Hello,

We make laboratory instruments, and our customers in drug screening keep asking us for a fast orbital shaker for microplates. They mix small wells, where a slow, wide swirl does nothing. Please design us a bench model that we can build at 2,000 a year.

It must take standard ANSI/SLAS plates (127.76 x 85.48 mm, 14.35 mm high), six side by side and up to eight high. That is 48 plates, 2.9 kg and 115 mm of height. Most runs are much lighter, at about 1 kg. The load has to move in a level circle 3 to 4 mm across, without turning, at any speed from 700 to 2,200 rpm. We want top speed for the usual 1 kg, and for the full stack too. No plate may creep, and the machine must stay where it was put.

It gets 370 mm of bench width and 420 mm of depth, not counting the mains cord. One person should be able to lift it, so 25 kg at most. Users load it without tools, and nothing should need more than 40 N of hand force.

It runs eight hours each working day for five years, in rooms from 4 °C (cold rooms, with condensation) to 40 °C. Plates leak and people wipe everything with detergent or 70% ethanol, so spills must stay out of the works. Several machines share one 120 V circuit, which leaves 150 W for each. Please use a standard IEC C14 inlet and a nine-pin RS-232 socket.

The works cost should stay under 1,200 dollars. We have a good machine shop, but money for only two large production tools. We have no balancing machine either, so each unit must come together in balance as it is built.

Regards,
Product manager, laboratory instruments

# The design

**What 2,200 rpm does to a stack of plates**

I choose an orbit of 3.6 mm, so every crank has a throw of 1.8 mm. At 2,200 rpm (230 rad/s) the acceleration is 0.0018 x 230² = 95 m/s², nearly 10 g. The full 2.9 kg then pulls sideways with about 277 N, and the pull turns 37 times a second. Tray and lid, at an estimated 3.4 kg, add 325 N. Holding the plates, guiding the tray and balancing it are the real problems. Turning it takes little power.

**Moving in a circle without turning**

One driven crank under the tray's middle gives the circle. Something else must keep the tray level and stop it from rotating. Flexible rods between base and tray are the cheapest answer. In 150 mm of height, four 5 mm steel rods would let the loaded tray twist at about 1,360 rpm, inside the speed range. Rods of 8 mm lift that to about 3,500 rpm, but bending them by 1.8 mm stresses them to 3 x 206,000 x 8 x 1.8 / 150² = 395 MPa on every turn, which is too much for years of running.

So the tray stands on four idler cranks with the same 1.8 mm throw. With the driven crank they form parallelograms. Each idler runs in two 6000 bearings and carries a short aluminium column on a double-row bearing. Nuts and lock rings take out the end play, so the tray cannot hammer. A 3 mm plate bonded into the 2.5 mm tray stiffens it against sway.

**One heavy block for all the shafts**

Five parallel shafts need accurate centres, so all their seats are bored in one sand-cast iron drive base. Aluminium would be easier to lift, but here weight is useful. The casting holds about 1.5 litres, or 11 kg, low in the machine. Eight suction feet hold the machine to the bench.

The motor stands beside the spindle and drives it by a toothed belt, 30 teeth to 40. A motor directly below would add its 75 mm length under the tray and raise the moving load. The belt also suits a stock 4,000 rpm motor, which could turn the spindle at 3,000 rpm. I rate the machine at 2,500. The expected 0.19 N m at the motor is 58 W at 2,200 rpm, within the motor's 92 W.

**Balance without a balancing machine**

The counterweight, a half disc of 62 mm radius, gives 12.2 kg mm opposite the crank. Alone it would sit below the moving load and leave a rocking couple. A smaller half disc under the drive base, 3.9 kg mm on the crank's side, corrects that. Together they balance 8.3 / 1.8 = 4.6 kg at a height of 224 mm, close to tray, lid and 1 kg of plates. Set screws on milled flats fix the angles, so nobody tunes a unit.

Weights that the user shifts would suit every load, but also every mistake. I keep them fixed, and an accelerometer on the control board, whose parts are not drawn, lets the controller hold the speed down when the load is far from 1 kg.

**Holding six stacks of any height**

Nests for single plates would hold the bottom layer and leave seven loose. A padded lid presses on all six stacks at once, provided that they are equally high. It rides on four 9.5 mm posts, and four slide blocks lock at any height with hand knobs. Crossbars join the blocks in pairs, so that they do not cock as they slide.

A knob presses on its post, but it cannot squeeze foam. Four cam latches do that, each drawing the lid down by 5.5 mm. The tray's pad is firm, to limit sway, and the lid's is soft, to even out the stacks. I expect a clamping force of about 650 N, or 162 N a latch. At 1.5 N m an M6 knob presses with about 1,250 N. Friction of 0.15 on both sides of the post then holds 375 N.

With the full stack, each post sees roughly 60 N at 136 mm above the tray. That is about 160 MPa at its 8 mm neck, which calls for 17-4PH stainless steel. A tapered collar seats each post, and a 6 mm gusset spreads its load into the thin tray.

**Keeping leaks out of the drive**

The columns must pass through the top cover while they orbit. Rubber collars stand 3.5 mm proud round the four holes, and a rubber slinger on each column roofs the opening. The spindle passes through a fifth hole, which has the same collar and a slinger of its own. A plain grommet there would stand only 2 mm proud, with a 2 mm gap round the shaft, and the nearest roof would be the tray's boss, 9 mm higher. A gasket closes the cover's seam, and a polyester overlay seals keys and windows. EPDM suits the water and ethanol. Six holes in the floor let condensation out, and slots in the rear wall let out heat. Bare slots would let splashes through to live parts, so a nylon hood covers them, bedded in sealant and open only downward. Its mouth of 118 x 14 mm has a little over half the slots' area. Liquid could also pass a plain rocker to the mains contacts, so the switch is a type sealed to IP65 at the front; its seals are not drawn.

**Where the two large tools go**

They go to the housing and the base, die-cast in aluminium. These have the ribs, bosses, recesses and openings that would take many sheet parts. Milled from plate, the tray and lid would eat too much of the 1,200 dollars. Tray, lid and cover are therefore laser-cut aluminium sheet; tray and lid are also folded, which asks for bend reliefs and holes clear of the bends. Brackets and slide blocks are cut from plate in one thickness, so one shape turned over serves both hands.

Shafts, columns, posts and crossbars are turned. Knobs, levers, latch cups and the rear hood are small mouldings in glass-filled nylon, with draft and cored sections. Pads and gasket are cut from sheet. Motor, belt, pulleys, bearings, 100 W supply, inlet, switch and serial socket are bought. The base also has a spare switch opening, closed by a nylon plug.

**Putting it together**

1. Screw the feet into the base.
2. Build idlers, columns, spindle, motor and belt into the drive base, then screw it down.
3. Fit supply and control board, then the wired housing with its hood, then the cover with its seals.
4. Press the tray's boss onto the crank, level with the columns, and fit the tray.
5. Move the tray round its circle by hand before tightening the column screws. Their 6.6 mm holes let each M6 screw find its place.
6. Lower the lid with its blocks and latches over the posts, and screw in the knobs.

**Check against the brief**

- **Plates:** met. Six cover 256 x 256 mm on a pad 273.5 mm wide, and the lid takes 127 mm of height against the 115 mm needed.
- **Orbit and speed range:** the orbit is met by design, at 3.6 mm, and the drive runs from 600 to 2,500 rpm. How far posts and pads let a tall stack sway out of level is still to be worked out. The range is missed for a few plates as well as for the full stack: one 60 g plate still leaves 1.14 of the empty tray's 1.2 kg unbalanced, so the speed cap holds it below about 1,900 rpm.
- **Top speed with 1 kg:** to be tested; the weights are set for this load. Since no unit is tuned, the unbalance that the tolerances of weights, flats and tray can leave must be added up first.
- **Top speed with the full stack:** missed. The extra 1.9 kg leaves 181 N about 0.27 m up, or 50 N m, and the raised lid adds more. The weight of machine and load resists with only 23 N m. Without help from the feet I expect at most about 1,350 rpm, and the controller limits the speed. Would you pay for counterweights that shift themselves with the load, or are the lower speeds enough for full stacks and for a few plates?
- **Staying put when empty:** to be tested. At 2,200 rpm an empty tray leaves (4.6 - 3.4) x 95 = 114 N. By weight alone I expect the machine to stay put only up to about 1,850 rpm; beyond that only the feet would hold it. A wet bench can loosen the feet, so for every load the controller caps the speed at what the weight alone holds, less a margin that a test on a wet bench must still set. Wet feet may slide before the machine tips: at 1,850 rpm, 81 N sideways on 214 N of weight already needs a friction of 0.38.
- **No creeping:** to be tested. With friction of 0.5 on two faces the clamp holds 650 N against 277 N. The lid bows, so the middle stacks have the least margin. A stack one plate short lies 14.35 mm lower, out of reach of a lid that draws 5.5 mm; empty plates must fill it up.
- **Bench space:** met without a serial cable, at 333 x 387 mm of 370 x 420 mm, over loosened knobs, orbit and rear hood. With one, the depth isn't shown: plug and cable bend could use up the 43 mm left behind the socket, so a plug with a side exit must be chosen and measured.
- **Mass:** met, at 21.8 kg of the 25 kg allowed.
- **Hand force:** to be tested. No tools are needed, and I estimate 33 N at a latch. A knob's 1.5 N m asks 38 N from each of two fingers at its wing tips, which is close to the limit; if it proves too much, the wings must grow.
- **Power:** met. Even at its full 100 W output, the supply would have to be less than 67% efficient to draw 150 W.
- **Five years' duty:** to be tested. With 1 kg the crank's 6200 bearing carries 420 N of inertia force, which gives about 16,000 h against some 10,000 h needed. Unequal throws of the five cranks add to that force, so their tolerance has to be settled too.
- **Spills, cleaning, 4 to 40 °C:** to be tested; the spindle's hole, the mains switch and the rear slots are the weak spots, since liquid there can reach live parts. Collar and slinger, sealed switch and hood must be tested with splashes and wiping, and the cooling with the hood on. Condensation stays open: supply and boards have no protective coating specified, and spindle and idlers are bare steel. Both need one, proven in a cold room.
- **Inlet and serial socket:** met, both standard parts.
- **Two large tools:** met, for housing and base. The drive base needs only a sand-casting pattern, and the other moulds are small; the largest is for the hood, a part of 146 x 82 mm.
- **Cost:** not costed. Folded sheet, stock drive parts, shared left and right pieces and fixed weights all serve it, but the parts list must be priced at 2,000 a year before release.

**Wet mains parts and a machine that could walk**

Besides the other open points above, two tests hold up the release: the one for spills and cooling, and the one on a wet bench that sets the speed cap's margin. So does your answer about the lower speeds, since shifting weights would change the drive; the model that follows does not have them.

design.py (build123d, millimetres) builds the pieces and their assembly, and ends with product, the parts list, where each made piece names the folder of its shop programs. Its other words: bodies: what moves as one, the first standing still; joins: how the copies of a body hold; joints: a tree, each at 0 in the pose drawn; after: joints that move first; holds_by: the pair that keeps a setting, or hand, or load; stops: copies that meet at the end of a range; loops: pins that close a linkage; couples: gears, screws, belts and cables; followers: pushed along until they touch; springs: their two ends; order: each copy with the way it comes from, and how far; show: about six seconds of the product at work; comes_out: pulls right out; along: threaded on before the wire is fixed; pushed: stays until it is moved on; carries: the load of its use; yearly: how many are made in a year; spec: the ratings, loads, sizes and flows of such a product; harnesses: wires and cables with their ends, holds and runs, cut to length. Part 1 of 3:

FILE: design.py
"""High-speed orbital microplate shaker: 3.6 mm orbit, 600 to 2500 rpm. The origin is on the bench, under the spindle."""
from math import asin, cos, pi, radians, sin, tan

from build123d import *


THROW = 1.8  # half the orbit
DRAFT = 0.75
HEADS = {"ISO7380": {4: (7.6, 2.2), 6: (10.5, 3.3)}, "ISO4762": {3: (5.5, 3), 4: (7, 4), 5: (8.5, 5), 6: (10, 6)},
         "ISO7045": {3: (5.6, 2.4)}, "ISO10642": {3: (6.72, 1.86)}}  # across, high
PITCH = {3: 0.5, 4: 0.7, 5: 0.8, 6: 1, 8: 1.25, 28: 1}
LOCK_NUTS = {6: (10, 5.2, 1.8), 8: (13, 6.8, 2.4)}  # ISO 10511: flats, hexagon, collar
CLEAR = {3: 3.4, 4: 4.5, 5: 5.5, 6: 6.6}
SINK_D = HEADS["ISO10642"][3][0]
CORNERS = [(-1, -1), (1, -1), (1, 1), (-1, 1)]  # from the front left, anticlockwise
LOW = (Align.CENTER, Align.CENTER, Align.MIN)
HIGH = (Align.CENTER, Align.CENTER, Align.MAX)

# Heights above the bench
BASE_Z, NECK_Z, BODY_Z, TOP_Z, TRAY_Z = 13, 58, 69, 172, 196

# Ribbed base
BASE_W, BASE_L, BASE_Y, WALL, FLOOR, PILASTER = 275, 333, 30.5, 4.5, 3.5, 9
GROOVE_Z, GROOVE_PITCH, GROOVE_W, GROOVE_DEEP, GROOVES = 17.6, 8.2, 4.6, 2.2, 5
PLUG_X, PLUG_W, PLUG_H, NOTCH_W, NOTCH_H = 74.5, 31, 16, 28, 11
FOOT_D = 45
FEET = [(x, -101 + 86 * k) for x in (-96, 96) for k in range(4)]
BOSS_Z, BOARD_Z, TOWER_T = 23, 28, 7.5  # tops of the bosses for drive and boards, cap of a corner tower
BARB_Z = WALL + 0.4  # the plug's barbs clear the coated wall
CASE_SCREWS = [(127 * a, BASE_Y + 156 * b) for a, b in CORNERS]
DRIVE_SCREWS = [(x, y) for x in (-108, 108) for y in (-70, 108)]
DRAINS, DRAIN_D = [(x, y) for x in (-120, 120) for y in (-90, 30, 140)], 5  # in the floor

# Housing and cover
HOUSING_W, HOUSING_L, HOUSING_Y, EDGE_R, LUG_T = 305, 356, 26, 4, 4
SHEET, SEAM = 2, 0.5
SIDE_SCREWS = [(139 * a, HOUSING_Y + 134 * k) for a in (-1, 1) for k in (-1, 0, 1)]
FRONT_SCREWS = [(76 * a, HOUSING_Y - 163) for a in (-1, 1)]
REAR_SCREWS = [(x, 2 * HOUSING_Y - y) for x, y in FRONT_SCREWS]
COVER_SCREWS = SIDE_SCREWS + REAR_SCREWS + FRONT_SCREWS
COLLAR_D, COLLAR_H, COLLAR_HOLE = 46, 3.5, 36
GASKET_T, GASKET_SET, GASKET_W, GASKET_LIP = 2, 1.7, 16, 0.3  # under the seam: free, squeezed, wide, larger than the opening
STOP_D, GASKET_HOLE = 8, 8.6  # the cover is screwed down on stops that pass through the gasket
SLINGER_D, SLINGER_T, SLINGER_GRIP, SLINGER_GAP = 33, 1, 0.5, 0.3  # rides on its column, or on the spindle, and roofs the collar's opening

# Front panel, about its middle
PANEL_Z, PANEL_W, PANEL_H, PANEL_R, RECESS, FILM = 120.5, 256, 73, 6, 1.4, 0.28
WINDOWS, WINDOW_W, WINDOW_H, WINDOW_LAP, WINDOW_T = [(-35.5, 0), (32, 0)], 31, 14, 2, 0.5
KEYS, KEY, KEY_RISE = [(x, y) for x in (-6.5, 61, 80, 99) for y in (8.3, -8.3)], 12, 0.4
ROCKER_AT, ROCKER_CUT = (-99, -14.5), (27.5, 12)
ROCKER_GRIP = WALL - RECESS + FILM + 0.5  # its barbs clear wall, overlay, coat and adhesive
DISPLAY_SCREWS, SPACER = [(x, y) for x in (-20, 80) for y in (-19, 19)], 6
DISPLAY_X, DISPLAY_SIZE, DISPLAY_PLUG, BOARD_T = 26, (164, 48), 70.5, 1.6
RAIL_SCREWS, RAIL_L, RAIL_LEG, RAIL_TOP, RAIL_T = [(-60, 32), (60, 32)], 170, 23, 20, 4

# Rear wall, seen from behind
INLET_AT, INLET_CUT, INLET_PITCH = (108, -20), (27.5, 32), 36  # IEC 60320 C14
SERIAL_AT, SERIAL_CUT, SERIAL_PITCH = (-108, 18), (19.5, 11), 25  # D-sub, shell size E
EARTH_AT, RING_T, TOOTHED_T, EARTH_NUT = (108, 25), 0.8, 0.5, 3.2
EARTH_NUTS = [WALL + TOOTHED_T + k * (EARTH_NUT + RING_T) for k in range(3)]  # the first fixes the stud, the others one ring each
VENTS, VENT = [(9 * k, 0) for k in range(-6, 7)], (4, 56)
INLET_SCREWS = [(INLET_AT[0] + a * INLET_PITCH / 2, INLET_AT[1]) for a in (-1, 1)]
SERIAL_SCREWS = [(SERIAL_AT[0] + a * SERIAL_PITCH / 2, SERIAL_AT[1]) for a in (-1, 1)]
HOOD_X, HOOD_LOW, HOOD_TOP, HOOD_DEEP, HOOD_T, HOOD_EAR = 61, -44, 33, 16, 2, 12  # over the vents
HOOD_SCREWS = [(67 * a, 0) for a in (-1, 1)]

# Supply and control board, on the floor behind the drive
SUPPLY_AT, SUPPLY_SIZE, SUPPLY_HOLES = (-66, 157), (101.6, 50.8), [(47.6 * a, 22.2 * b) for a, b in CORNERS]
CONTROL_AT, CONTROL_SIZE, CONTROL_HOLES = (56, 158), (120, 58), [(55 * a, 24 * b) for a, b in CORNERS]
BOARD_SCREWS = [(x + u, y + v) for (x, y), holes in ((SUPPLY_AT, SUPPLY_HOLES), (CONTROL_AT, CONTROL_HOLES)) for u, v in holes]

# Drive: a belt-driven spindle and four idlers of the same throw
IDLERS = [(-100, -104), (100, -104), (52, 104), (-52, 104)]
MAIN_BEARING, PIN_BEARING = (15, 35, 11), (10, 30, 9)  # 6202, 6200: bore, outside, width
IDLER_BEARING, COLUMN_BEARING = (10, 26, 8), (8, 22, 11)  # 6000; 30/8, with two rows and no end play
CLIP_GROOVE, CLIP_T, CLIP_LUG, CLIP_PLAY = 37, 1.5, 5.4, 0.1  # DIN 472 35
SEAT_FIT, CUP_FIT, JOURNAL_FIT, LEAD_IN = 0.01, 0.02, 0.01, 0.4  # seats are M7, in aluminium P7; journals are k5 or g5
SLAB_W, SLAB_L, SLAB_Z, PAD_H, SEAT_Z, SPOT_D, RELIEF = 250, 252, 46, 6, 39, 14, 5
UPPER_Z, LOWER_Z, LAND = 117, 62, 4  # undersides of the spindle's bearings; the well's rim over the upper one
IDLER_Z, IDLER_SPAN = 118, 48  # top of an idler's upper bearing; the heights that follow are from there
IDLER_HEAD, IDLER_PIN, TOMMY_Z, TOMMY_D = 25, 28, 21, 4  # a bar in the cross hole holds the idler while its nuts are turned
IDLER_LOW, IDLER_TOP = -IDLER_SPAN - IDLER_BEARING[2], IDLER_PIN + COLUMN_BEARING[2]
IDLER_THREAD, PIN_THREAD, IDLER_STUD, PIN_STUD, RUN_OUT = 8, 6, 11, 8.5, 2  # the studs start inside the rings
RING_THREAD, RING_FLATS, RING_NOSE, RING_RIM, RING_NECK, RING_H = 28, 30, 5, 12, 14, 18  # the lock ring, and the well's rim
SPINDLE_SPACER = (30, 34, UPPER_Z - LOWER_Z - MAIN_BEARING[2])  # between the outer rings: bore, outside, length
IDLER_SPACER = (22, 25, IDLER_SPAN - IDLER_BEARING[2])
PULLEY_Z, PULLEY_HUB, PULLEY_L = 135, 7.5, 20
MAIN_TEETH, MOTOR_TEETH, BELT_PITCH, MOTOR_X = 40, 30, 3, 97.4  # centres for a belt of 300
MOTOR_Z, MOTOR_PLATE_T, MOTOR_SHAFT, PILLAR_Y = 126, 3, 8, 46
MOTOR_SCREWS = [(13.8 * a, 13.8 * b) for a, b in CORNERS]
PILLARS = [(MOTOR_X, PILLAR_Y * b) for b in (-1, 1)]
WELLS = [([(0, 0)], 52, UPPER_Z + MAIN_BEARING[2] + LAND), (IDLERS, 38, IDLER_Z + RING_RIM), (PILLARS, 20, MOTOR_Z)]  # places, diameter, top
# Two weights cancel force and couple of tray, lid and 1 kg of plates; with loads far from that, the control board limits the speed
WEIGHT_Z, WEIGHT_R, WEIGHT_HUB, WEIGHT_T = PULLEY_Z + PULLEY_L, 62, 17, 10  # opposite the pin
TRIM_Z, TRIM_R, TRIM_T = 18.5, 46, 8  # under the slab, on the side of the pin
FLAT, CRANK_Z, CRANK_SEAT = 0.8, 181, TRAY_Z - PIN_BEARING[2] - 0.5
TOOLING_HOLES = [(60 * a, 30 * b) for a, b in CORNERS] + [(0, -104), (0, 104)]  # hold the casting on the mill
TIE_MOUNTS = [(-108, -40), (-108, 70), (48, -70), (48, 45), (88, 80)]

# Tray and posts, about the tray's middle
TRAY_W, TRAY_L, TRAY_H, TRAY_T = 279, 311, 13, 2.5
TRAY_FLANGES = (TRAY_W - 12, TRAY_L - 12)
POST_X, POST_Y, POST_D, POST_H, POST_STUD, POST_HOLE = 123.5, 144, 9.5, 160, 16, 8.2
CONE_LOW, CONE_TOP, CONE_D, POST_SOCKET = 1, 4, 13, (3, 4)  # the post's taper sits in a steel collar; a key holds it from below
COLUMN_D, COLUMN_THREAD, COLUMN_FLATS, COLUMN_Z = 19, 16, (17, 6), IDLER_Z + IDLER_TOP
CUP_D, CUP_PCD, CUP_LIP, CUP_NIP, CUP_FLANGE, NUT_ROOM = 36, 29, 2, 0.15, 6, (13, 10)  # the column's spigot nips the outer ring in its cup
BOSS_D, BOSS_H, BOSS_BORE, BOSS_SCREWS = 48, 13, 25, [(13.8 * a, 13.8 * b) for a, b in CORNERS]
BRACKET_T, BRACKET_LEG, BRACKET_SCREWS = 6, 43, [(34, -2), (-5, 34)]  # about the post
PAD_T, PAD_W, PAD_L, PAD_NOTCH = 18, 272, 304, (81, 130)  # room for two by three ANSI/SLAS plates of 127.76 x 85.48
PLATE_T = 3

# Lid, slide blocks and the cam latches that draw the lid down onto the load
LID_Z = TRAY_Z + TRAY_T + 2 * PAD_T
LID_W, LID_L, LID_H, LID_FLANGES, LIFT = 280, 330, 15, (170, 260), 127
BLOCK_T, BLOCK_END, BLOCK_BORE, BLOCK_GAP = 12, 14.5, 9.8, 2.5
BAR_D, BAR_Y, BAR_HALF, SPIGOT_D, SPIGOT_L, SPIGOT_FIT = 8, 158, LID_FLANGES[0] / 2 + 1.5, 6, 9, 0.03  # crossbars behind the lid's flanges
BLOCK_Z = LID_Z - BLOCK_GAP - BLOCK_T / 2
KNOB_R, KNOB_HUB, KNOB_L, KNOB_NECK, KNOB_STUD, KNOB_SEAT = 19.5, 14.5, 22, 6, 30, 16
KNOB_TURNS = [-10, 0, 60, 15]
LATCH_X, LATCH_Y, LATCH_BORE, BUSH_D = 101, 148.5, 12, 15
BUSH_GRIP, BUSH_PRELOAD, WASHER_GAP, PIN_SINK = 0.4, 2.4, 0.7, 0.8  # the gap lets the cam over its high point with no load
CUP_H, CUP_TOP, CAM_SHUT, CAM_OPEN, LEVER_W, LEVER_SLOT, PIVOT_D = 7.5, 2.5, 12.5, 7, 13, 7.6, 2.5
BOLT_HEAD, BOLT_L = 7, 46
PIVOT_Z = LID_Z + SHEET + CUP_H + CAM_SHUT
WASHER_Z, DRAW = BLOCK_Z - BLOCK_T / 2 - WASHER_GAP, CAM_SHUT - CAM_OPEN

# Bought units
MOTOR_PILOT, MOTOR_LEADS = 25, Rot(0, 0, 40) * Location((0, 31, -58), (-90, 0, 0))
SUPPLY_PLUG, HEADER_H, EARTH_TAB = 45, 10, 14
TAB_L, INLET_DEEP, INLET_PINS = 8, 24, [(-7, 3), (7, 3), (0, 7)]
SERIAL_PINS = [(2.77 * (2 - k), 1.42) for k in range(5)] + [(2.77 * (1.5 - k), -1.42) for k in range(4)]
KEY_H, KEY_BODY, KEY_FLOOR, KEY_TRAVEL = 9.5, 3.6, 1, 0.3  # coat and adhesive hold the overlay 0.3 off the plungers; drawn touching
ROCKER_DEEP, ROCKER_TILT, ROCKER_TABS = 13, 10, [(0, 0), (10, 0)]
LED_SIZE, TIE_SADDLE, TIE_H, STANDOFF_FLATS = (30.1, 14.1, 7.2), 9.5, 6, 5.5
FLIP = Rot(180, 0, 0)
FOOT_STUD, FOOT_STUD_L = Pos(0, 0, BASE_Z - 2) * FLIP, 10

# In the mains switch, about the rocker's pivot: a sprung plunger slides over the fulcrum of a see-saw blade and snaps it over
WELL_DEEP, CHAMBER, STEM = 3.85, (15.6, 5.2, 12), (4.6, 4.8, 8)  # the well's floor stops the rocker, the chamber's the open blade
PLUNGER_D, PLUNGER_L, PLUNGER_PLAY, PLUNGER_TRAVEL = 3.2, 5.4, 0.1, 0.6
SPRING_WIRE, SPRING_D, SPRING_COILS, SPRING_FREE, SPRING_L, SPRING_RATE = 0.45, 3, 7, 8.5, 6, 3.6
BLADE_SIZE, BLADE_X, BLADE_TILT, FULCRUM_Z = (15.2, 4.8, 0.5), 1, 10, -10.5  # its short arm stays off the floor, so that the contact takes the load
CONTACT_X, CONTACT_D, CONTACT_H, EAR_GAP, EAR_W, EAR_H = 7.8, 1.6, 0.4, 5.3, 1, 3.3
BLADE = Pos(0, 0, FULCRUM_Z) * Rot(0, -BLADE_TILT, 0)
NOSE_Z = (FULCRUM_Z * cos(radians(BLADE_TILT)) + BLADE_SIZE[2] + PLUNGER_D / 2) / cos(radians(ROCKER_TILT + BLADE_TILT))
SPRING_Z = NOSE_Z - PLUNGER_D / 2 + PLUNGER_L

LEAN = tan(radians(DRAFT))


def wall(y, top, z, side):
    """The outer face of a drafted wall that passes through y at height top; side -1 is the front, 1 the rear."""
    return Plane((0, y - side * LEAN * (top - z), z), x_dir=(-side, 0, 0), z_dir=(0, side, -LEAN))


PANEL = wall(HOUSING_Y - HOUSING_L / 2 + RECESS, TOP_Z, PANEL_Z, -1)  # floor of the recess
INSIDE = PANEL.offset(RECESS - WALL)
DISPLAY = INSIDE.offset(-SPACER - BOARD_T)
REAR = wall(HOUSING_Y + HOUSING_L / 2, TOP_Z, PANEL_Z, 1)
PLINTH = wall(BASE_Y - BASE_L / 2, NECK_Z, NECK_Z - NOTCH_H / 2, -1)
RIB_Z = TOP_Z - SHEET - GASKET_SET
RAIL = Pos(0, HOUSING_Y - HOUSING_L / 2 + WALL + LEAN * (TOP_Z - RIB_Z), RIB_Z)
COLUMNS = [(x, y + THROW) for x, y in IDLERS]
COLLARS = [*IDLERS, (0, 0)]  # the last one is the spindle's
POSTS = [(POST_X * a, POST_Y * b) for a, b in CORNERS]
CUP_SCREWS = [(CUP_PCD / 2 * cos(radians(a)), CUP_PCD / 2 * sin(radians(a))) for a in (90, 210, 330)]
LATCHES = [(LATCH_X * a, LATCH_Y * b) for a, b in CORNERS]
BRACKET_HOLES = [((POST_X - u) * a, (POST_Y - v) * b) for a, b in CORNERS for u, v in BRACKET_SCREWS]


def outline(*corners):
    """A face through (x, y) corners, anticlockwise; a third number rounds its corner."""
    face = Face(Wire.make_polygon([c[:2] for c in corners]))
    for x, y, r in (c for c in corners if len(c) == 3):
        face = face.fillet_2d(r, [face.vertices().sort_by_distance((x, y, 0))[0]])
    return face


def section(*corners):
    """An outline of (radius, height) corners, to be revolved about z."""
    return Plane.XZ * outline(*corners)


def drafted(sketch, z0, z1, angle=DRAFT):
    """The sketch at height z0, run to z1 and narrowing by the draft angle."""
    prisms = [Solid.extrude(Pos(0, 0, z0) * face, (0, 0, z1 - z0)) for face in sketch.faces()]
    return [p.draft(p.faces() - p.faces().filter_by(Plane.XY), Plane((0, 0, z0), z_dir=(0, 0, z1 - z0)), angle) for p in prisms]


def grooves(sketch):
    """What a slide sinks into a side of the base."""
    return [g.fillet(0.6, g.faces().sort_by(Axis.Z)[0].edges()) for g in drafted(sketch, 0, -GROOVE_DEEP, 10)]


def tapped(d, depth):
    """A blind thread down from z = 0, drilled three pitches deeper."""
    core, deep = (d - PITCH[d]) / 2, depth + 3 * PITCH[d]
    return Solid.revolve(section((0, 0), (d / 2, 0), (d / 2, -depth), (core, -depth), (core, -deep), (0, -deep - 0.6 * core)), 360, Axis.Z)


def seat(outside, depth, room, *mouth):
    """A bearing seat, down from the top of its bearings, with the room under it; mouth: the corners above."""
    r, relief = (outside - SEAT_FIT) / 2, (outside - RELIEF) / 2
    return Solid.revolve(section((0, mouth[0][1]), *mouth, (r, -depth), (relief, -depth), (relief, -depth - room), (0, -depth - room)), 360, Axis.Z)


def flange(length, height, t, corner=2):
    """A flange along x, bent up at an inner radius of t from the edge y = 0 of a sheet that lies on z = 0."""
    with BuildPart() as bent:
        with BuildSketch(Plane.YZ):
            with Locations((0, 2 * t)):
                Circle(2 * t)
                Circle(t, mode=Mode.SUBTRACT)
                Rectangle(2 * t, 2 * t, align=(Align.MIN, Align.MAX), mode=Mode.INTERSECT)
            with Locations((t, 2 * t)):
                Rectangle(t, height - 2 * t, align=Align.MIN)
        extrude(amount=length / 2, both=True)
        fillet(bent.edges().filter_by(Axis.Y).group_by(Axis.Z)[-1], corner)
    return bent.part


def rims(width, length, height, t, spans):
    """The four flanges of a pan of these outer sizes."""
    return [Rot(0, 0, turn) * Pos(0, size / 2 - 2 * t) * flange(span, height, t)
            for turn, size, span in zip((0, 90, 180, 270), (length, width) * 2, spans * 2)]


# ---------------------------------------------------------------- case

def cast_base():
    with BuildSketch() as plan, Locations((0, BASE_Y)):
        RectangleRounded(BASE_W, BASE_L, 3)
    with BuildSketch() as room:
        with Locations((0, BASE_Y)):
            Rectangle(BASE_W - 2 * WALL, BASE_L - 2 * WALL)
        with Locations(*[(x + 5 * a, y + 5 * b) for (x, y), (a, b) in zip(CASE_SCREWS, CORNERS)]):
            Rectangle(20, 20, mode=Mode.SUBTRACT)
        fillet(room.vertices(), 3)
    with BuildSketch() as towers, Locations(*[(x + 1.5 * a, y + 1.5 * b) for (x, y), (a, b) in zip(CASE_SCREWS, CORNERS)]):
        RectangleRounded(10.2, 10.2, 2.5)
    with BuildSketch() as front:
        with Locations(*[(0, GROOVE_Z + k * GROOVE_PITCH) for k in range(GROOVES)]):
            Rectangle(BASE_W - 2 * PILASTER, GROOVE_W)
        with Locations((PLUG_X, NECK_Z)):
            Rectangle(PLUG_W + 7, 2 * (PLUG_H + 3), mode=Mode.SUBTRACT)
        fillet(front.vertices(), 1.2)
    with BuildSketch() as side, Locations(*[(0, GROOVE_Z + k * GROOVE_PITCH) for k in range(GROOVES)]):
        RectangleRounded(BASE_L - 2 * PILASTER, GROOVE_W, 1.2)
    with BuildSketch() as ribs:
        with Locations(*[(0, y) for _, y in FEET[:3]]):
            SlotCenterToCenter(2 * FEET[-1][0], 3.5)
        Rectangle(2 * TRIM_R + 6, 2 * TRIM_R, mode=Mode.SUBTRACT)
    with BuildPart() as base:
        add(drafted(plan.sketch, NECK_Z, BASE_Z))
        add(drafted(room.sketch, NECK_Z, BASE_Z + FLOOR), mode=Mode.SUBTRACT)
        add(drafted(ribs.sketch, BASE_Z + FLOOR, BOSS_Z - 2, 3))
        for places, d, top in ((FEET, 13, BOSS_Z - 1), (DRIVE_SCREWS, 14, BOSS_Z), (BOARD_SCREWS, 8, BOARD_Z)):
            with Locations(*[(x, y, BASE_Z) for x, y in places]):
                Cone(d / 2, d / 2 - 0.5, top - BASE_Z, align=LOW)
        fillet(base.faces().filter_by(Plane.XY).group_by(Axis.Z)[1].edges(), 1.2)
        add(drafted(towers.sketch, BASE_Z, NECK_Z - TOWER_T, 1.2), mode=Mode.SUBTRACT)  # the corners are cored from below
        with Locations(Plane.XZ.offset(BASE_L / 2 - BASE_Y)):
            add(grooves(front.sketch), mode=Mode.SUBTRACT)
        with Locations(*[Pos(0, BASE_Y) * Rot(0, 0, turn) * Plane.XZ.offset(BASE_W / 2).location for turn in (90, -90)]):
            add(grooves(side.sketch), mode=Mode.SUBTRACT)
        with BuildSketch(PLINTH.offset(1)), Locations((PLUG_X, 1)):  # the spare switch opening
            Trapezoid(NOTCH_W + 0.5, NOTCH_H + 2, 88, rotation=180)
        extrude(amount=-WALL - 2, mode=Mode.SUBTRACT)
    return base.part


def make_base():
    with BuildPart() as base:
        add(cast_base())
        with Locations(*FEET, *DRIVE_SCREWS):
            Cylinder(3, BOSS_Z, align=LOW, mode=Mode.SUBTRACT)
        with Locations(*[(x, y, BOARD_Z) for x, y in BOARD_SCREWS]):
            add(tapped(3, 8), mode=Mode.SUBTRACT)
        with Locations(*[(x, y, NECK_Z) for x, y in CASE_SCREWS]):
            Hole(2.5, TOWER_T)
        with Locations(*[(x, y, BASE_Z + FLOOR) for x, y in DRAINS]):
            Hole(DRAIN_D / 2, FLOOR)
    return base.part


def cast_housing():
    with BuildSketch() as plan, Locations((0, HOUSING_Y)):
        RectangleRounded(HOUSING_W, HOUSING_L, 6.5)
    with BuildSketch() as neck, Locations((0, BASE_Y)):
        RectangleRounded(BASE_W, BASE_L, 3)
        with GridLocations(0, BASE_L, 1, 2):
            Rectangle(BASE_W - 2 * PILASTER, 2.5, mode=Mode.SUBTRACT)
        with GridLocations(BASE_W, 0, 2, 1):
            Rectangle(2.5, BASE_L - 2 * PILASTER, mode=Mode.SUBTRACT)
    with BuildSketch() as room, Locations((0, HOUSING_Y)):
        RectangleRounded(HOUSING_W - 2 * WALL, HOUSING_L - 2 * WALL, 2.5)
    with BuildSketch() as throat, Locations((0, BASE_Y)):
        RectangleRounded(BASE_W - 2 * WALL, BASE_L - 2 * WALL, 2)
    with BuildSketch() as opening:
        with Locations((0, BASE_Y)):
            Rectangle(BASE_W - 2 * WALL - 3, BASE_L - 2 * WALL - 3)
        with Locations(*[(x + 3 * a, y + 3 * b) for (x, y), (a, b) in zip(CASE_SCREWS, CORNERS)]):
            Rectangle(18, 18, mode=Mode.SUBTRACT)
        fillet(opening.vertices(), 3)
    with BuildSketch() as rib:
        Circle(5.4)
        Rectangle(20, 6, align=(Align.MIN, Align.CENTER))
    with BuildSketch() as recess:
        RectangleRounded(PANEL_W + 1.4, PANEL_H + 1.4, PANEL_R + 0.7)
    with BuildSketch() as panes, Locations(*WINDOWS):
        RectangleRounded(WINDOW_W + 2 * WINDOW_LAP + 1, WINDOW_H + 2 * WINDOW_LAP + 1, 1.5)
    with BuildSketch() as front:
        with Locations(*WINDOWS):
            RectangleRounded(WINDOW_W + 1.5, WINDOW_H + 1.5, 1)
        with Locations(*KEYS):
            Circle(KEY / 2 - 1.5)
        with Locations(ROCKER_AT):
            RectangleRounded(ROCKER_CUT[0] + 0.4, ROCKER_CUT[1] + 0.4, 0.5)
    with BuildSketch() as rear:
        for at, (w, h) in ((INLET_AT, INLET_CUT), (SERIAL_AT, SERIAL_CUT)):
            with Locations(at):
                RectangleRounded(w + 0.5, h + 0.5, 2)
        with Locations(*VENTS):
            RectangleRounded(*VENT, 1.5)
    with BuildPart() as hollow:
        add(drafted(room.sketch, TOP_Z, BODY_Z + WALL))
        fillet(hollow.faces().sort_by(Axis.Z)[0].edges(), 0.9)
        add(drafted(throat.sketch, BODY_Z + WALL, NECK_Z + LUG_T, 2))
        add(drafted(opening.sketch, NECK_Z + LUG_T, NECK_Z, 3))
        with Locations(*[Pos(x, y) * Rot(0, 0, 90 if (x, y) in REAR_SCREWS else 180 * (x < 0)) for x, y in SIDE_SCREWS + REAR_SCREWS]):
            add(drafted(rib.sketch, NECK_Z, RIB_Z), mode=Mode.SUBTRACT)  # ribs that carry gasket and cover
            with Locations((0, 0, RIB_Z)):
                Cone(STOP_D / 2, STOP_D / 2 - 0.1, GASKET_SET, align=LOW, mode=Mode.SUBTRACT)
    with BuildPart() as housing:
        add(drafted(plan.sketch, TOP_Z, BODY_Z))
        fillet(housing.faces().filter_by(Plane.XY).edges(), EDGE_R)
        add(drafted(neck.sketch, BODY_Z, NECK_Z))
        add(hollow.part, mode=Mode.SUBTRACT)
        with Locations(PANEL):
            add(drafted(recess.sketch, RECESS + 1, 0, 5) + drafted(front.sketch, 0, RECESS - WALL - 0.5, 3), mode=Mode.SUBTRACT)
            add(drafted(panes.sketch, 0, -WINDOW_T - 0.1, 3), mode=Mode.SUBTRACT)
        with Locations(REAR):
            add(drafted(rear.sketch, 0.1, -WALL - 0.5, 3), mode=Mode.SUBTRACT)
    return housing.part


def make_housing():
    with BuildPart() as housing:
        add(cast_housing())
        with Locations(*[(x, y, TOP_Z - SHEET) for x, y in SIDE_SCREWS + REAR_SCREWS]):
            add(tapped(4, 10), mode=Mode.SUBTRACT)
        with Locations(*[(x, y, NECK_Z + LUG_T) for x, y in CASE_SCREWS]):
            Hole(CLEAR[5] / 2, LUG_T)
        with Locations(PANEL), Locations(*DISPLAY_SCREWS, *RAIL_SCREWS):
            CounterSinkHole(CLEAR[3] / 2, SINK_D / 2, WALL, 90)
        with Locations(REAR):
            with Locations(*INLET_SCREWS, *SERIAL_SCREWS, *HOOD_SCREWS):
                Hole(1.5, WALL + 1)
            with Locations(EARTH_AT):
                Hole(CLEAR[4] / 2, WALL + 1)
    return housing.part


def make_cover():
    with BuildPart() as cover:
        with BuildSketch():
            with Locations((0, HOUSING_Y)):
                RectangleRounded(HOUSING_W - 2 * (WALL + SEAM), HOUSING_L - 2 * (WALL + SEAM), 2)
            for places, d in ((COVER_SCREWS, CLEAR[4]), (COLLARS, COLLAR_HOLE)):
                with Locations(*places):
                    Circle(d / 2, mode=Mode.SUBTRACT)
        extrude(amount=SHEET)
    return cover.part


def make_gasket():
    """Bonded under the cover, it closes the seam; its edge presses on the wall."""
    w, l = HOUSING_W - 2 * WALL, HOUSING_L - 2 * WALL
    with BuildPart() as gasket:
        with BuildSketch():
            RectangleRounded(w + 2 * GASKET_LIP, l + 2 * GASKET_LIP, 2.5 + GASKET_LIP)
            RectangleRounded(w - 2 * GASKET_W, l - 2 * GASKET_W, 3, mode=Mode.SUBTRACT)
            with Locations(*[(x, y - HOUSING_Y) for x, y in COVER_SCREWS]):
                Circle(GASKET_HOLE / 2, mode=Mode.SUBTRACT)
        extrude(amount=GASKET_T)
    return gasket.part


def make_rail():
    """Carries the cover's front edge over the display board."""
    lean = LEAN * RAIL_LEG
    with BuildPart() as rail:
        extrude(Plane.YZ * outline((0, 0, 2 * RAIL_T), (lean, -RAIL_LEG), (lean + RAIL_T, -RAIL_LEG), (RAIL_T * (1 + LEAN), -RAIL_T, RAIL_T),
                                   (RAIL_TOP, -RAIL_T), (RAIL_TOP, 0)), amount=RAIL_L / 2, both=True)
        with Locations(*[RAIL.inverse() * Pos(x, y, TOP_Z) for x, y in FRONT_SCREWS]):
            Hole(2, 2 * RAIL_T)
        with Locations(*[RAIL.inverse() * INSIDE.location * Pos(at) for at in RAIL_SCREWS]):
            Hole(1.5, 2 * RAIL_T)
    return rail.part


def make_collar():
    bore, neck, rim = COLUMN_D / 2 + 2 * THROW, COLLAR_HOLE / 2, COLLAR_D / 2
    with BuildPart() as collar:
        revolve(section((bore, -SHEET - 2), (neck + 1, -SHEET - 2), (neck + 2.5, -SHEET - 0.6), (neck + 2.5, -SHEET), (neck, -SHEET), (neck, 0),
                        (rim, 0), (rim, COLLAR_H, 3), (bore, COLLAR_H)), Axis.Z)
    return collar.part


def make_slinger():
    return make_ring(COLUMN_D - SLINGER_GRIP, SLINGER_D, SLINGER_T)


def make_spindle_slinger():
    return make_ring(MAIN_BEARING[0] - SLINGER_GRIP, SLINGER_D, SLINGER_T)


def make_foot():
    """A suction cup, moulded round the head of its stud."""
    with BuildPart() as foot:
        with BuildSketch(Plane.XZ):
            with BuildLine():
                Polyline((8, 10.5), (8, BASE_Z), (0, BASE_Z), (0, 4))
                TangentArc((0, 4), (FOOT_D / 2 - 2, 0), tangent=(1, 0))
                Polyline((FOOT_D / 2 - 2, 0), (FOOT_D / 2, 0), (FOOT_D / 2, 1))
                RadiusArc((FOOT_D / 2, 1), (8, 10.5), -28)
            make_face()
        revolve(axis=Axis.Z)
        add(FOOT_STUD * make_bolt(FOOT_STUD_L), mode=Mode.SUBTRACT)
    return foot.part


def make_plug():
    """Blanks the spare switch opening; its two legs snap behind the wall."""
    leg = NOTCH_W / 2 - 0.3
    with BuildSketch() as face:
        RectangleRounded(PLUG_W, PLUG_H, 1.2)
    with BuildSketch() as field:
        RectangleRounded(PLUG_W - 6, PLUG_H - 5, 1.5)
    with BuildPart() as plug:
        add(drafted(face.sketch, 0, 2, 3))
        add(drafted(field.sketch, 2, 1.6, 30), mode=Mode.SUBTRACT)
        extrude(Plane.XZ * outline((leg, 0), (leg - 1.1, 0), (leg - 0.9, -BARB_Z - 3), (leg - 0.1, -BARB_Z - 3), (leg + 0.8, -BARB_Z - 0.5),
                                   (leg + 0.8, -BARB_Z), (leg, -BARB_Z)), amount=NOTCH_H / 2 - 0.3, both=True)
        mirror(about=Plane.YZ)
    return plug.part


def make_vent_hood():
    """About the middle of the vents. It is bedded in sealant on the rear wall and open only downward."""
    x, ear, low, top, t = HOOD_X, HOOD_X + HOOD_EAR, HOOD_LOW, HOOD_TOP, HOOD_T
    with BuildPart() as hood:
        add(drafted(outline((-ear, low + 4, 3), (ear, low + 4, 3), (ear, top + 5, 3), (-ear, top + 5, 3)), 0, t))
        add(drafted(outline((-x, low), (x, low), (x, top, 4), (-x, top, 4)), 0, HOOD_DEEP))
        add(drafted(outline((t - x, low - 5), (x - t, low - 5), (x - t, top - t, 2), (t - x, top - t, 2)), 0, HOOD_DEEP - t), mode=Mode.SUBTRACT)
        with Locations(*HOOD_SCREWS):
            Hole(CLEAR[3] / 2, t)
    return hood.part


def pillows(z):
    """The embossed keys."""
    with BuildSketch(mode=Mode.PRIVATE) as keys, Locations(*KEYS):
        RectangleRounded(KEY + 2 * KEY_RISE, KEY + 2 * KEY_RISE, 1 + KEY_RISE)
    return drafted(keys.sketch, z, z + KEY_RISE, 45)


def make_overlay():
    with BuildPart() as overlay:
        with BuildSketch():
            RectangleRounded(PANEL_W, PANEL_H, PANEL_R)
            with Locations(*WINDOWS):
                RectangleRounded(WINDOW_W, WINDOW_H, 1.2, mode=Mode.SUBTRACT)
            with Locations(ROCKER_AT):
                RectangleRounded(ROCKER_CUT[0] + 0.4, ROCKER_CUT[1] + 0.4, 0.8, mode=Mode.SUBTRACT)
        extrude(amount=FILM)
        add(pillows(FILM))
        add(pillows(0), mode=Mode.SUBTRACT)
    return overlay.part


def make_window():
    with BuildPart() as window:
        with BuildSketch():
            RectangleRounded(WINDOW_W + 2 * WINDOW_LAP, WINDOW_H + 2 * WINDOW_LAP, 1.5)
        extrude(amount=WINDOW_T)
    return window.part


def board(size, holes, d=3.2):
    with BuildPart() as bare:
        with BuildSketch():
            RectangleRounded(*size, 2)
            with Locations(*holes):
                Circle(d / 2, mode=Mode.SUBTRACT)
        extrude(amount=BOARD_T)
    return bare.part


def make_display_board():
    return board(DISPLAY_SIZE, [(x - DISPLAY_X, y) for x, y in DISPLAY_SCREWS])


def make_control_board():
    return board(CONTROL_SIZE, CONTROL_HOLES)


# ---------------------------------------------------------------- drive

def cast_drive_base(stock=0):
    """Slab, bearing wells, motor pillars and the pads under it; stock is left on the faces that are machined."""
    with BuildSketch() as plan:
        RectangleRounded(SLAB_W, SLAB_L, 22)
    with BuildPart() as iron:
        add(drafted(plan.sketch, BOSS_Z + PAD_H, SLAB_Z, 2))
        for places, d, top in WELLS:
            with Locations(*[(x, y, SLAB_Z) for x, y in places]):
                Cone(d / 2 + (top - SLAB_Z) * tan(radians(1.5)), d / 2 - stock * tan(radians(1.5)), top + stock - SLAB_Z, align=LOW)
        fillet([e for e in iron.edges().filter_by_position(Axis.Z, SLAB_Z, SLAB_Z) if e.is_closed], 3)
        with Locations(*[(x, y, BOSS_Z + PAD_H) for x, y in DRIVE_SCREWS]):
            Cone(11 - 0.1 * (PAD_H + stock), 11, PAD_H + stock, align=HIGH)
    return iron.part


def make_drive_base():
    main, idler, tap = (MAIN_BEARING[1] - SEAT_FIT) / 2, (IDLER_BEARING[1] - SEAT_FIT) / 2, RING_THREAD / 2
    groove, core = CLIP_T + CLIP_PLAY, tap - PITCH[RING_THREAD] / 2
    with BuildPart() as iron:
        add(cast_drive_base())
        with Locations((0, 0, UPPER_Z + MAIN_BEARING[2])):
            add(seat(MAIN_BEARING[1], UPPER_Z + MAIN_BEARING[2] - LOWER_Z, LOWER_Z, (main + LEAD_IN, LAND), (main, LAND - LEAD_IN),
                     (main, groove), (CLIP_GROOVE / 2, groove), (CLIP_GROOVE / 2, 0), (main, 0)), mode=Mode.SUBTRACT)
        with Locations(*[(x, y, IDLER_Z) for x, y in IDLERS]):
            add(seat(IDLER_BEARING[1], -IDLER_LOW, IDLER_STUD + 2, (tap, RING_RIM), (tap, RING_NOSE - 1), (core, RING_NOSE - 1),
                     (core, RUN_OUT), (idler + LEAD_IN, RUN_OUT), (idler, RUN_OUT - LEAD_IN)), mode=Mode.SUBTRACT)
        with Locations(*[(x, y, SEAT_Z) for x, y in DRIVE_SCREWS]):
            Hole(CLEAR[6] / 2, SEAT_Z)
            Cylinder(SPOT_D / 2, SLAB_Z - SEAT_Z, align=LOW, mode=Mode.SUBTRACT)
        with Locations(*[(x, y, SLAB_Z) for x, y in TOOLING_HOLES]):
            Hole(CLEAR[6] / 2, SLAB_Z)
        with Locations(*[(x, y, MOTOR_Z) for x, y in PILLARS]):
            add(tapped(6, 14), mode=Mode.SUBTRACT)
        with Locations(*[(x, y, SLAB_Z) for x, y in TIE_MOUNTS]):
            add(tapped(4, 10), mode=Mode.SUBTRACT)
    return iron.part


def spindle_profile():
    r, w = MAIN_BEARING[0] / 2, MAIN_BEARING[2]
    slip, tight, collar = r - JOURNAL_FIT / 2, r + JOURNAL_FIT / 2, r + 2.5
    return [(r - 0.5, TRIM_Z), (slip, TRIM_Z + 0.5), (slip, LOWER_Z), (tight, LOWER_Z), (tight, LOWER_Z + w), (collar, LOWER_Z + w),
            (collar, UPPER_Z), (tight, UPPER_Z), (tight, UPPER_Z + w), (slip, UPPER_Z + w), (slip, CRANK_Z)]


def crank_profile():
    """The bearing is pressed on until its boss is level with the columns."""
    r, top = (PIN_BEARING[0] + JOURNAL_FIT) / 2, TRAY_Z - 0.5
    return [(r + 0.6, CRANK_Z), (r + 0.6, CRANK_SEAT), (r, CRANK_SEAT), (r, top - 0.5), (r - 0.5, top)]


def idler_profile():
    """The lower ring slides on its journal, and the nut draws it up until the two bearings have no end play."""
    r, w, stud, end = IDLER_BEARING[0] / 2, IDLER_BEARING[2], IDLER_THREAD / 2, IDLER_LOW - IDLER_STUD
    slip, tight, step = r - JOURNAL_FIT / 2, r + JOURNAL_FIT / 2, IDLER_LOW + RUN_OUT + 0.5
    return [(stud - 0.8, end), (stud, end + 0.8), (stud, step), (slip, step), (slip, -w), (tight, -w), (tight, 0), (r + 2.5, 0), (r + 2.5, IDLER_HEAD)]


def idler_pin_profile():
    r, stud, step, end = (COLUMN_BEARING[0] - JOURNAL_FIT) / 2, PIN_THREAD / 2, IDLER_TOP - RUN_OUT - 0.5, IDLER_TOP + PIN_STUD
    return [(r + 1.5, IDLER_HEAD), (r + 1.5, IDLER_PIN), (r, IDLER_PIN), (r, step), (stud, step), (stud, end - 0.7), (stud - 0.7, end)]


def round_bar(profile):
    """The solid inside a turned profile that runs from the bottom up."""
    return Solid.revolve(section((0, profile[0][1]), *profile, (0, profile[-1][1])), 360, Axis.Z)


def make_spindle():
    with BuildPart() as spindle:
        add(round_bar(spindle_profile()))
        with Locations((0, THROW)):
            add(round_bar(crank_profile()))
        with Locations((0, MAIN_BEARING[0] / 2 - FLAT, PULLEY_Z)):  # one flat sets pulley and counterweight to the crank
            Box(20, 5, WEIGHT_Z + WEIGHT_T - PULLEY_Z, align=(Align.CENTER, Align.MIN, Align.MIN), mode=Mode.SUBTRACT)
        with Locations((0, FLAT - MAIN_BEARING[0] / 2, TRIM_Z)):  # and one the trim weight
            Box(20, 5, TRIM_T, align=(Align.CENTER, Align.MAX, Align.MIN), mode=Mode.SUBTRACT)
    return spindle.part


def make_idler():
    with BuildPart() as idler:
        add(round_bar(idler_profile()))
        with Locations((0, THROW)):
            add(round_bar(idler_pin_profile()))
        with Locations(Plane.YZ), Locations((0, TOMMY_Z)):
            Hole(TOMMY_D / 2)
    return idler.part


def ring_profile():
    r, nose = RING_THREAD / 2, IDLER_BEARING[1] / 2 - 0.2
    return [(nose, 0), (nose, RING_NOSE), (r - 0.7, RING_NOSE), (r, RING_NOSE + 0.7), (r, RING_NECK)]


def make_lock_ring():
    """Clamps an idler's outer rings and their spacer in the well; it is fitted with threadlocker."""
    with BuildPart() as ring:
        add(round_bar(ring_profile()))
        with BuildSketch(Plane.XY.offset(RING_NECK)):
            RegularPolygon(RING_FLATS / 2, 6, major_radius=False)
        extrude(amount=RING_H - RING_NECK)
        Hole(IDLER_SPACER[0] / 2)
    return ring.part


def make_spindle_spacer():
    return make_ring(*SPINDLE_SPACER)


def make_idler_spacer():
    return make_ring(*IDLER_SPACER)


def half_disc(radius, t, screw):
    """A weight that lies toward -y, with its set screw opposite."""
    with BuildPart() as weight:
        with BuildSketch() as plan:
            Circle(radius)
            Rectangle(2 * radius, radius, align=(Align.CENTER, Align.MIN), mode=Mode.SUBTRACT)
            Circle(WEIGHT_HUB)
            fillet(plan.vertices().group_by(Axis.Y)[-1], 5)
            Circle(MAIN_BEARING[0] / 2 + 0.01, mode=Mode.SUBTRACT)
        extrude(amount=t)
        with Locations(Location((0, 0, t / 2), (-90, 0, 0))):
            Cylinder(screw / 2, radius, align=LOW, mode=Mode.SUBTRACT)
    return weight.part


def make_counterweight():
    return half_disc(WEIGHT_R, WEIGHT_T, 5)


def make_trim_weight():
    return half_disc(TRIM_R, TRIM_T, 4)


def make_motor_plate():
    with BuildPart() as plate:
        with BuildSketch():
            RectangleRounded(56, 2 * PILLAR_Y + 24, 8)
            Circle(MOTOR_PILOT / 2 + 0.2, mode=Mode.SUBTRACT)
            with Locations(*MOTOR_SCREWS):
                Circle(CLEAR[4] / 2, mode=Mode.SUBTRACT)
            with GridLocations(0, 2 * PILLAR_Y, 1, 2):
                SlotCenterToCenter(8, CLEAR[6], mode=Mode.SUBTRACT)  # to tension the belt
        extrude(amount=MOTOR_PLATE_T)
    return plate.part


def cup_bore():
    """About the top of the bearing."""
    r, lip, w = (COLUMN_BEARING[1] - CUP_FIT) / 2, COLUMN_BEARING[1] / 2 - 2, COLUMN_BEARING[2]
    return [(lip, -w - CUP_LIP), (lip, -w), (r, -w), (r, CUP_LIP - LEAD_IN), (r + LEAD_IN, CUP_LIP)]


def make_column_cup():
    with BuildPart() as cup:
        revolve(section(*cup_bore(), (CUP_D / 2, CUP_LIP), (CUP_D / 2, -COLUMN_BEARING[2] - CUP_LIP)), Axis.Z)
        with Locations(*[(x, y, CUP_LIP) for x, y in CUP_SCREWS]):
            add(tapped(3, 8), mode=Mode.SUBTRACT)
    return cup.part


def column_profile():
    r, spigot, under, top = COLUMN_D / 2, COLUMN_BEARING[1] / 2 - 0.05, CUP_LIP + CUP_NIP, TRAY_Z - COLUMN_Z
    return [(spigot, 0), (spigot, under), (CUP_D / 2, under), (CUP_D / 2, CUP_FLANGE), (r + 1, CUP_FLANGE), (r, CUP_FLANGE + 1), (r, top - 0.5), (r - 0.5, top)]


def column_hollow():
    r = COLUMN_BEARING[1] / 2 - 2
    return [(r, 0), (r, 1), (NUT_ROOM[0] / 2, 1), (NUT_ROOM[0] / 2, NUT_ROOM[1])]


def make_column():
    flats, high = COLUMN_FLATS
    with BuildPart() as column:
        add(round_bar(column_profile()))
        add(round_bar(column_hollow()), mode=Mode.SUBTRACT)
        with Locations(*[(x, y, CUP_FLANGE) for x, y in CUP_SCREWS]):
            Hole(CLEAR[3] / 2, CUP_FLANGE)
        with Locations((0, 0, TRAY_Z - COLUMN_Z)):
            add(tapped(6, COLUMN_THREAD), mode=Mode.SUBTRACT)
            with GridLocations(0, 2 * flats, 1, 2):
                Box(COLUMN_D, flats, high, align=HIGH, mode=Mode.SUBTRACT)
    return column.part


def make_boss():
    bore, floor = (PIN_BEARING[1] - SEAT_FIT) / 2, BOSS_H - PIN_BEARING[2]
    with BuildPart() as boss:
        revolve(section((BOSS_BORE / 2, 0), (BOSS_D / 2 - 0.5, 0), (BOSS_D / 2, 0.5), (BOSS_D / 2, BOSS_H), (bore + 0.5, BOSS_H),
                        (bore, BOSS_H - 0.5), (bore, floor), (BOSS_BORE / 2, floor)), Axis.Z)
        with Locations(*BOSS_SCREWS):
            Hole(2, BOSS_H)
    return boss.part


# ---------------------------------------------------------------- tray and lid

def make_tray():
    w, l = TRAY_W - 4 * TRAY_T, TRAY_L - 4 * TRAY_T
    with BuildPart() as tray:
        with BuildSketch():
            Rectangle(w, l)
            for places, d in ((POSTS, POST_HOLE), (IDLERS, CLEAR[6]), (BOSS_SCREWS, CLEAR[4]), ([(0, 0)], BOSS_BORE)):
                with Locations(*places):
                    Circle(d / 2, mode=Mode.SUBTRACT)
        extrude(amount=TRAY_T)
        with Locations(*[(x, y, TRAY_T) for x, y in BRACKET_HOLES]):
            CounterSinkHole(CLEAR[3] / 2, SINK_D / 2, TRAY_T, 90)
        add(rims(TRAY_W, TRAY_L, TRAY_H, TRAY_T, TRAY_FLANGES))
    return tray.part


def make_bracket():
    """A gusset under the tray's corner, about its post; turned over, it fits the next corner."""
    x, y, leg = -13.5, -10, BRACKET_LEG
    with BuildPart() as bracket:
        extrude(outline((x, y + 7, 2), (x + 7, y, 2), (leg, y, 2), (leg, y + 10, 2), (x + 11, leg + 2, 2), (x, leg + 2, 2)), amount=BRACKET_T / 2, both=True)
        Hole(POST_HOLE / 2, BRACKET_T)
        with Locations(*BRACKET_SCREWS):
            Hole(1.5, BRACKET_T)
    return bracket.part


def stud_profile():
    return [(3.2, -POST_STUD), (4, 0.8 - POST_STUD), (4, CONE_LOW), (POST_D / 2, CONE_TOP)]


def make_post():
    r, (key, deep) = POST_D / 2, POST_SOCKET
    with BuildPart() as post:
        add(round_bar([*stud_profile(), (r, POST_H - r)]))
        with Locations((0, 0, POST_H - r)):
            Sphere(r, arc_size1=0, align=LOW)
        with BuildSketch(Plane.XY.offset(-POST_STUD)):
            RegularPolygon(key / 2, 6, major_radius=False)
        extrude(amount=deep, mode=Mode.SUBTRACT)
        add(round_bar([(key / 2 - 0.05, -POST_STUD), (key / 2 - 0.05, deep + 1 - POST_STUD)]), mode=Mode.SUBTRACT)
    return post.part


def collar_bore():
    """The post's taper, down to the size of the tray's hole."""
    (r0, z0), (r1, z1) = stud_profile()[2:]
    r = POST_HOLE / 2
    return [(r, 0), (r, z0 + (z1 - z0) * (r - r0) / (r1 - r0)), (r1, z1)]


def make_post_collar():
    with BuildPart() as collar:
        revolve(section(*collar_bore(), (CONE_D / 2, CONE_TOP), (CONE_D / 2, 0)), Axis.Z)
    return collar.part


def pad(t, over=0, holes=()):
    """A sheet that clears the four corners."""
    with BuildPart() as sheet:
        with BuildSketch() as plan:
            Rectangle(PAD_W + over, 2 * PAD_NOTCH[1])
            Rectangle(2 * PAD_NOTCH[0], PAD_L + over)
            fillet(plan.vertices(), 3)
            for place in holes:
                with Locations(place):
                    Circle(6, mode=Mode.SUBTRACT)
        extrude(amount=t)
    return sheet.part


def make_tray_plate():
    """The screw heads lie in its holes."""
    return pad(PLATE_T, -4, IDLERS + BOSS_SCREWS)


def make_tray_pad():
    """Firm closed-cell EVA, 400 kPa at 25 %. It fills the tray's rim, and lifts out for cleaning."""
    return pad(PAD_T - PLATE_T, 1.5)


def make_lid_pad():
    """Soft closed-cell foam, 20 kPa at 25 %: the latches squeeze the load with about 650 N."""
    return pad(PAD_T)


def make_lid():
    w, l = LID_W - 4 * SHEET, LID_L - 4 * SHEET
    x0, y0, x1, y1 = LID_FLANGES[0] / 2 + SHEET, LID_FLANGES[1] / 2 + SHEET, LID_W / 2, LID_L / 2 - SHEET
    with BuildPart() as lid:
        with BuildSketch():
            Rectangle(w, l)
            add(outline((x0, y0), (x1, y0, 1), (x1, y1 - 4, 2), (x1 - 4, y1, 2), (x0, y1, 1)))  # an ear over each block
            mirror(about=Plane.YZ)
            mirror(about=Plane.XZ)
            for places, d in ((POSTS, 13), (LATCHES, BUSH_D)):
                with Locations(*places):
                    Circle(d / 2, mode=Mode.SUBTRACT)
        extrude(amount=SHEET)
        add(rims(LID_W, LID_L, LID_H, SHEET, LID_FLANGES))
    return lid.part


def make_block():
    """About its post; turned over, it fits the next corner."""
    end, front = POST_X - BAR_HALF, POST_Y - LID_L / 2
    with BuildPart() as block:
        extrude(outline((-BLOCK_END, -8, 1.5), (4.5, -8, 2.5), (6.5, front, 2), (end, front, 1.5), (end, 9, 1.5), (-BLOCK_END, 9, 1.5)), amount=BLOCK_T / 2, both=True)
        Hole(BLOCK_BORE / 2, BLOCK_T)
        with Locations((POST_X - LATCH_X, POST_Y - LATCH_Y)):
            Hole(LATCH_BORE / 2, BLOCK_T)
        with Locations(Rot(0, -90, 0)):
            Cylinder(3, BLOCK_END, align=LOW, mode=Mode.SUBTRACT)
        with Locations(Plane.YZ.offset(end)), Locations((POST_Y - BAR_Y, 0)):
            Hole(SPIGOT_D / 2, SPIGOT_L + 1.5)
    return block.part


def bar_end():
    r, end = (SPIGOT_D + SPIGOT_FIT) / 2, BAR_HALF + SPIGOT_L
    return [(BAR_D / 2, BAR_HALF), (r, BAR_HALF), (r, end - 1), (r - 0.4, end)]


def make_crossbar():
    """Pressed into two blocks, it keeps them from cocking on their posts and from swivelling under the lid."""
    return round_bar([(r, -z) for r, z in bar_end()[::-1]] + bar_end())

def make_knob():
    with BuildSketch() as wings:
        with PolarLocations(0, 3):
            add(outline((0, -6.8), (KNOB_R, -2.3, 1.2), (KNOB_R, 2.3, 1.2), (0, 6.8)))
        Circle(KNOB_HUB / 2)
    with BuildSketch() as pockets, PolarLocations(0, 3):
        add(outline((8.2, -2.5, 0.8), (15, -1, 0.8), (15, 1, 0.8), (8.2, 2.5, 0.8)))
    with BuildPart() as knob:
        add(drafted(wings.sketch, KNOB_NECK, KNOB_L))
        with Locations((0, 0, KNOB_NECK)):
            Cone(KNOB_HUB / 2 - 0.2, KNOB_HUB / 2, KNOB_NECK, align=HIGH)
        revolve(section((5.5, KNOB_L), (KNOB_R + 1, KNOB_L - 1.5), (KNOB_R + 1, KNOB_L)), Axis.Z, mode=Mode.SUBTRACT)
        with Locations((0, 0, KNOB_L)):
            Cone(4.5, 5, 0.3, align=HIGH, mode=Mode.SUBTRACT)
        add(drafted(pockets.sketch, KNOB_NECK, KNOB_L - 4), mode=Mode.SUBTRACT)
        add(Pos(0, 0, KNOB_SEAT) * make_bolt(KNOB_STUD), mode=Mode.SUBTRACT)
    return knob.part


def lever_hollow():
    """The slot for the draw bolt and the groove under the handle."""
    with BuildPart() as hollow:
        for corners in ([(-12, -25), (9.8, -25), (9.4, 5, 1), (-12, 5)], [(11.6, -25), (46.2, -25), (45.4, 2.9, 8), (12.1, 4)]):
            extrude(Plane.XZ * outline(*corners), amount=LEVER_SLOT, both=True)
        extrude(Plane.YZ * outline((-LEVER_SLOT / 2 - 0.3, -25), (LEVER_SLOT / 2 + 0.3, -25), (LEVER_SLOT / 2 - 0.1, 6), (0.1 - LEVER_SLOT / 2, 6)),
                amount=60, both=True, mode=Mode.INTERSECT)
    return hollow.part


def make_lever():
    """About its pivot. The cam rests on a flat at either end, and passes a high point between them."""
    heel = 1 - CAM_SHUT - CUP_H
    side = outline((-CAM_OPEN, 8, 1.2), (-CAM_OPEN, -7, 8), (-4.5, -CAM_SHUT, 1.5), (9.3, -CAM_SHUT), (9.4, heel), (11.8, heel), (14.5, -1.5, 1),
                   (43, -1.2, 7), (44, heel + 0.5, 1.2), (48.5, heel + 0.5, 1.2), (47.8, 5, 12))
    with BuildPart() as lever:
        with Locations(Plane.XZ):
            add(drafted(side, 0, LEVER_W / 2) + drafted(side, 0, -LEVER_W / 2))
        chamfer(lever.faces().filter_by(Plane.XZ).edges(), 0.5)
        add(lever_hollow(), mode=Mode.SUBTRACT)
        with Locations(Plane.XZ):
            Hole(PIVOT_D / 2 + 0.12, LEVER_W)
        with Locations(Plane.XZ.offset(LEVER_W / 2), Plane.ZX.offset(LEVER_W / 2)):  # seats for the pin's head
            Cone(2.3, 2.4, PIN_SINK, align=HIGH, mode=Mode.SUBTRACT)
    return lever.part


def make_cup():
    r, deep = 9, CUP_H - CUP_TOP
    with BuildPart() as cup:
        revolve(section((BUSH_D / 2 + 0.1, 0), (r, 0), (r - 0.1, CUP_H, 0.5), (2.65, CUP_H), (2.7, deep), (BUSH_D / 2, deep)), Axis.Z)
    return cup.part


def make_bush():
    """About the lid's underside. The stem guides the lid in the block; drawn at its free length, it presses the washer and keeps the lever shut."""
    r, neck, top, low = LATCH_BORE / 2 - 0.2, (BUSH_D + BUSH_GRIP) / 2, SHEET + CUP_H - CUP_TOP, WASHER_Z - BUSH_PRELOAD - LID_Z
    with BuildPart() as bush:
        revolve(section((2.6, low), (r - 0.5, low), (r, low + 0.5), (r, -BLOCK_GAP), (11.5, -BLOCK_GAP, 1), (11.5, 0, 1), (neck, 0), (neck, top), (2.6, top)), Axis.Z)
        Cylinder(3, -low, align=HIGH, mode=Mode.SUBTRACT)  # room for the squeezed stem to swell
    return bush.part


def bolt_profile():
    h = BOLT_HEAD / 2
    return [(2, -BOLT_L), (2.5, 0.5 - BOLT_L), (2.5, -h), (h, -h), (h, h - 0.6), (h - 0.6, h)]


def make_draw_bolt():
    with BuildPart() as bolt:
        add(round_bar(bolt_profile()))
        with Locations(Plane.XZ):
            Hole(PIVOT_D / 2, BOLT_HEAD)
    return bolt.part
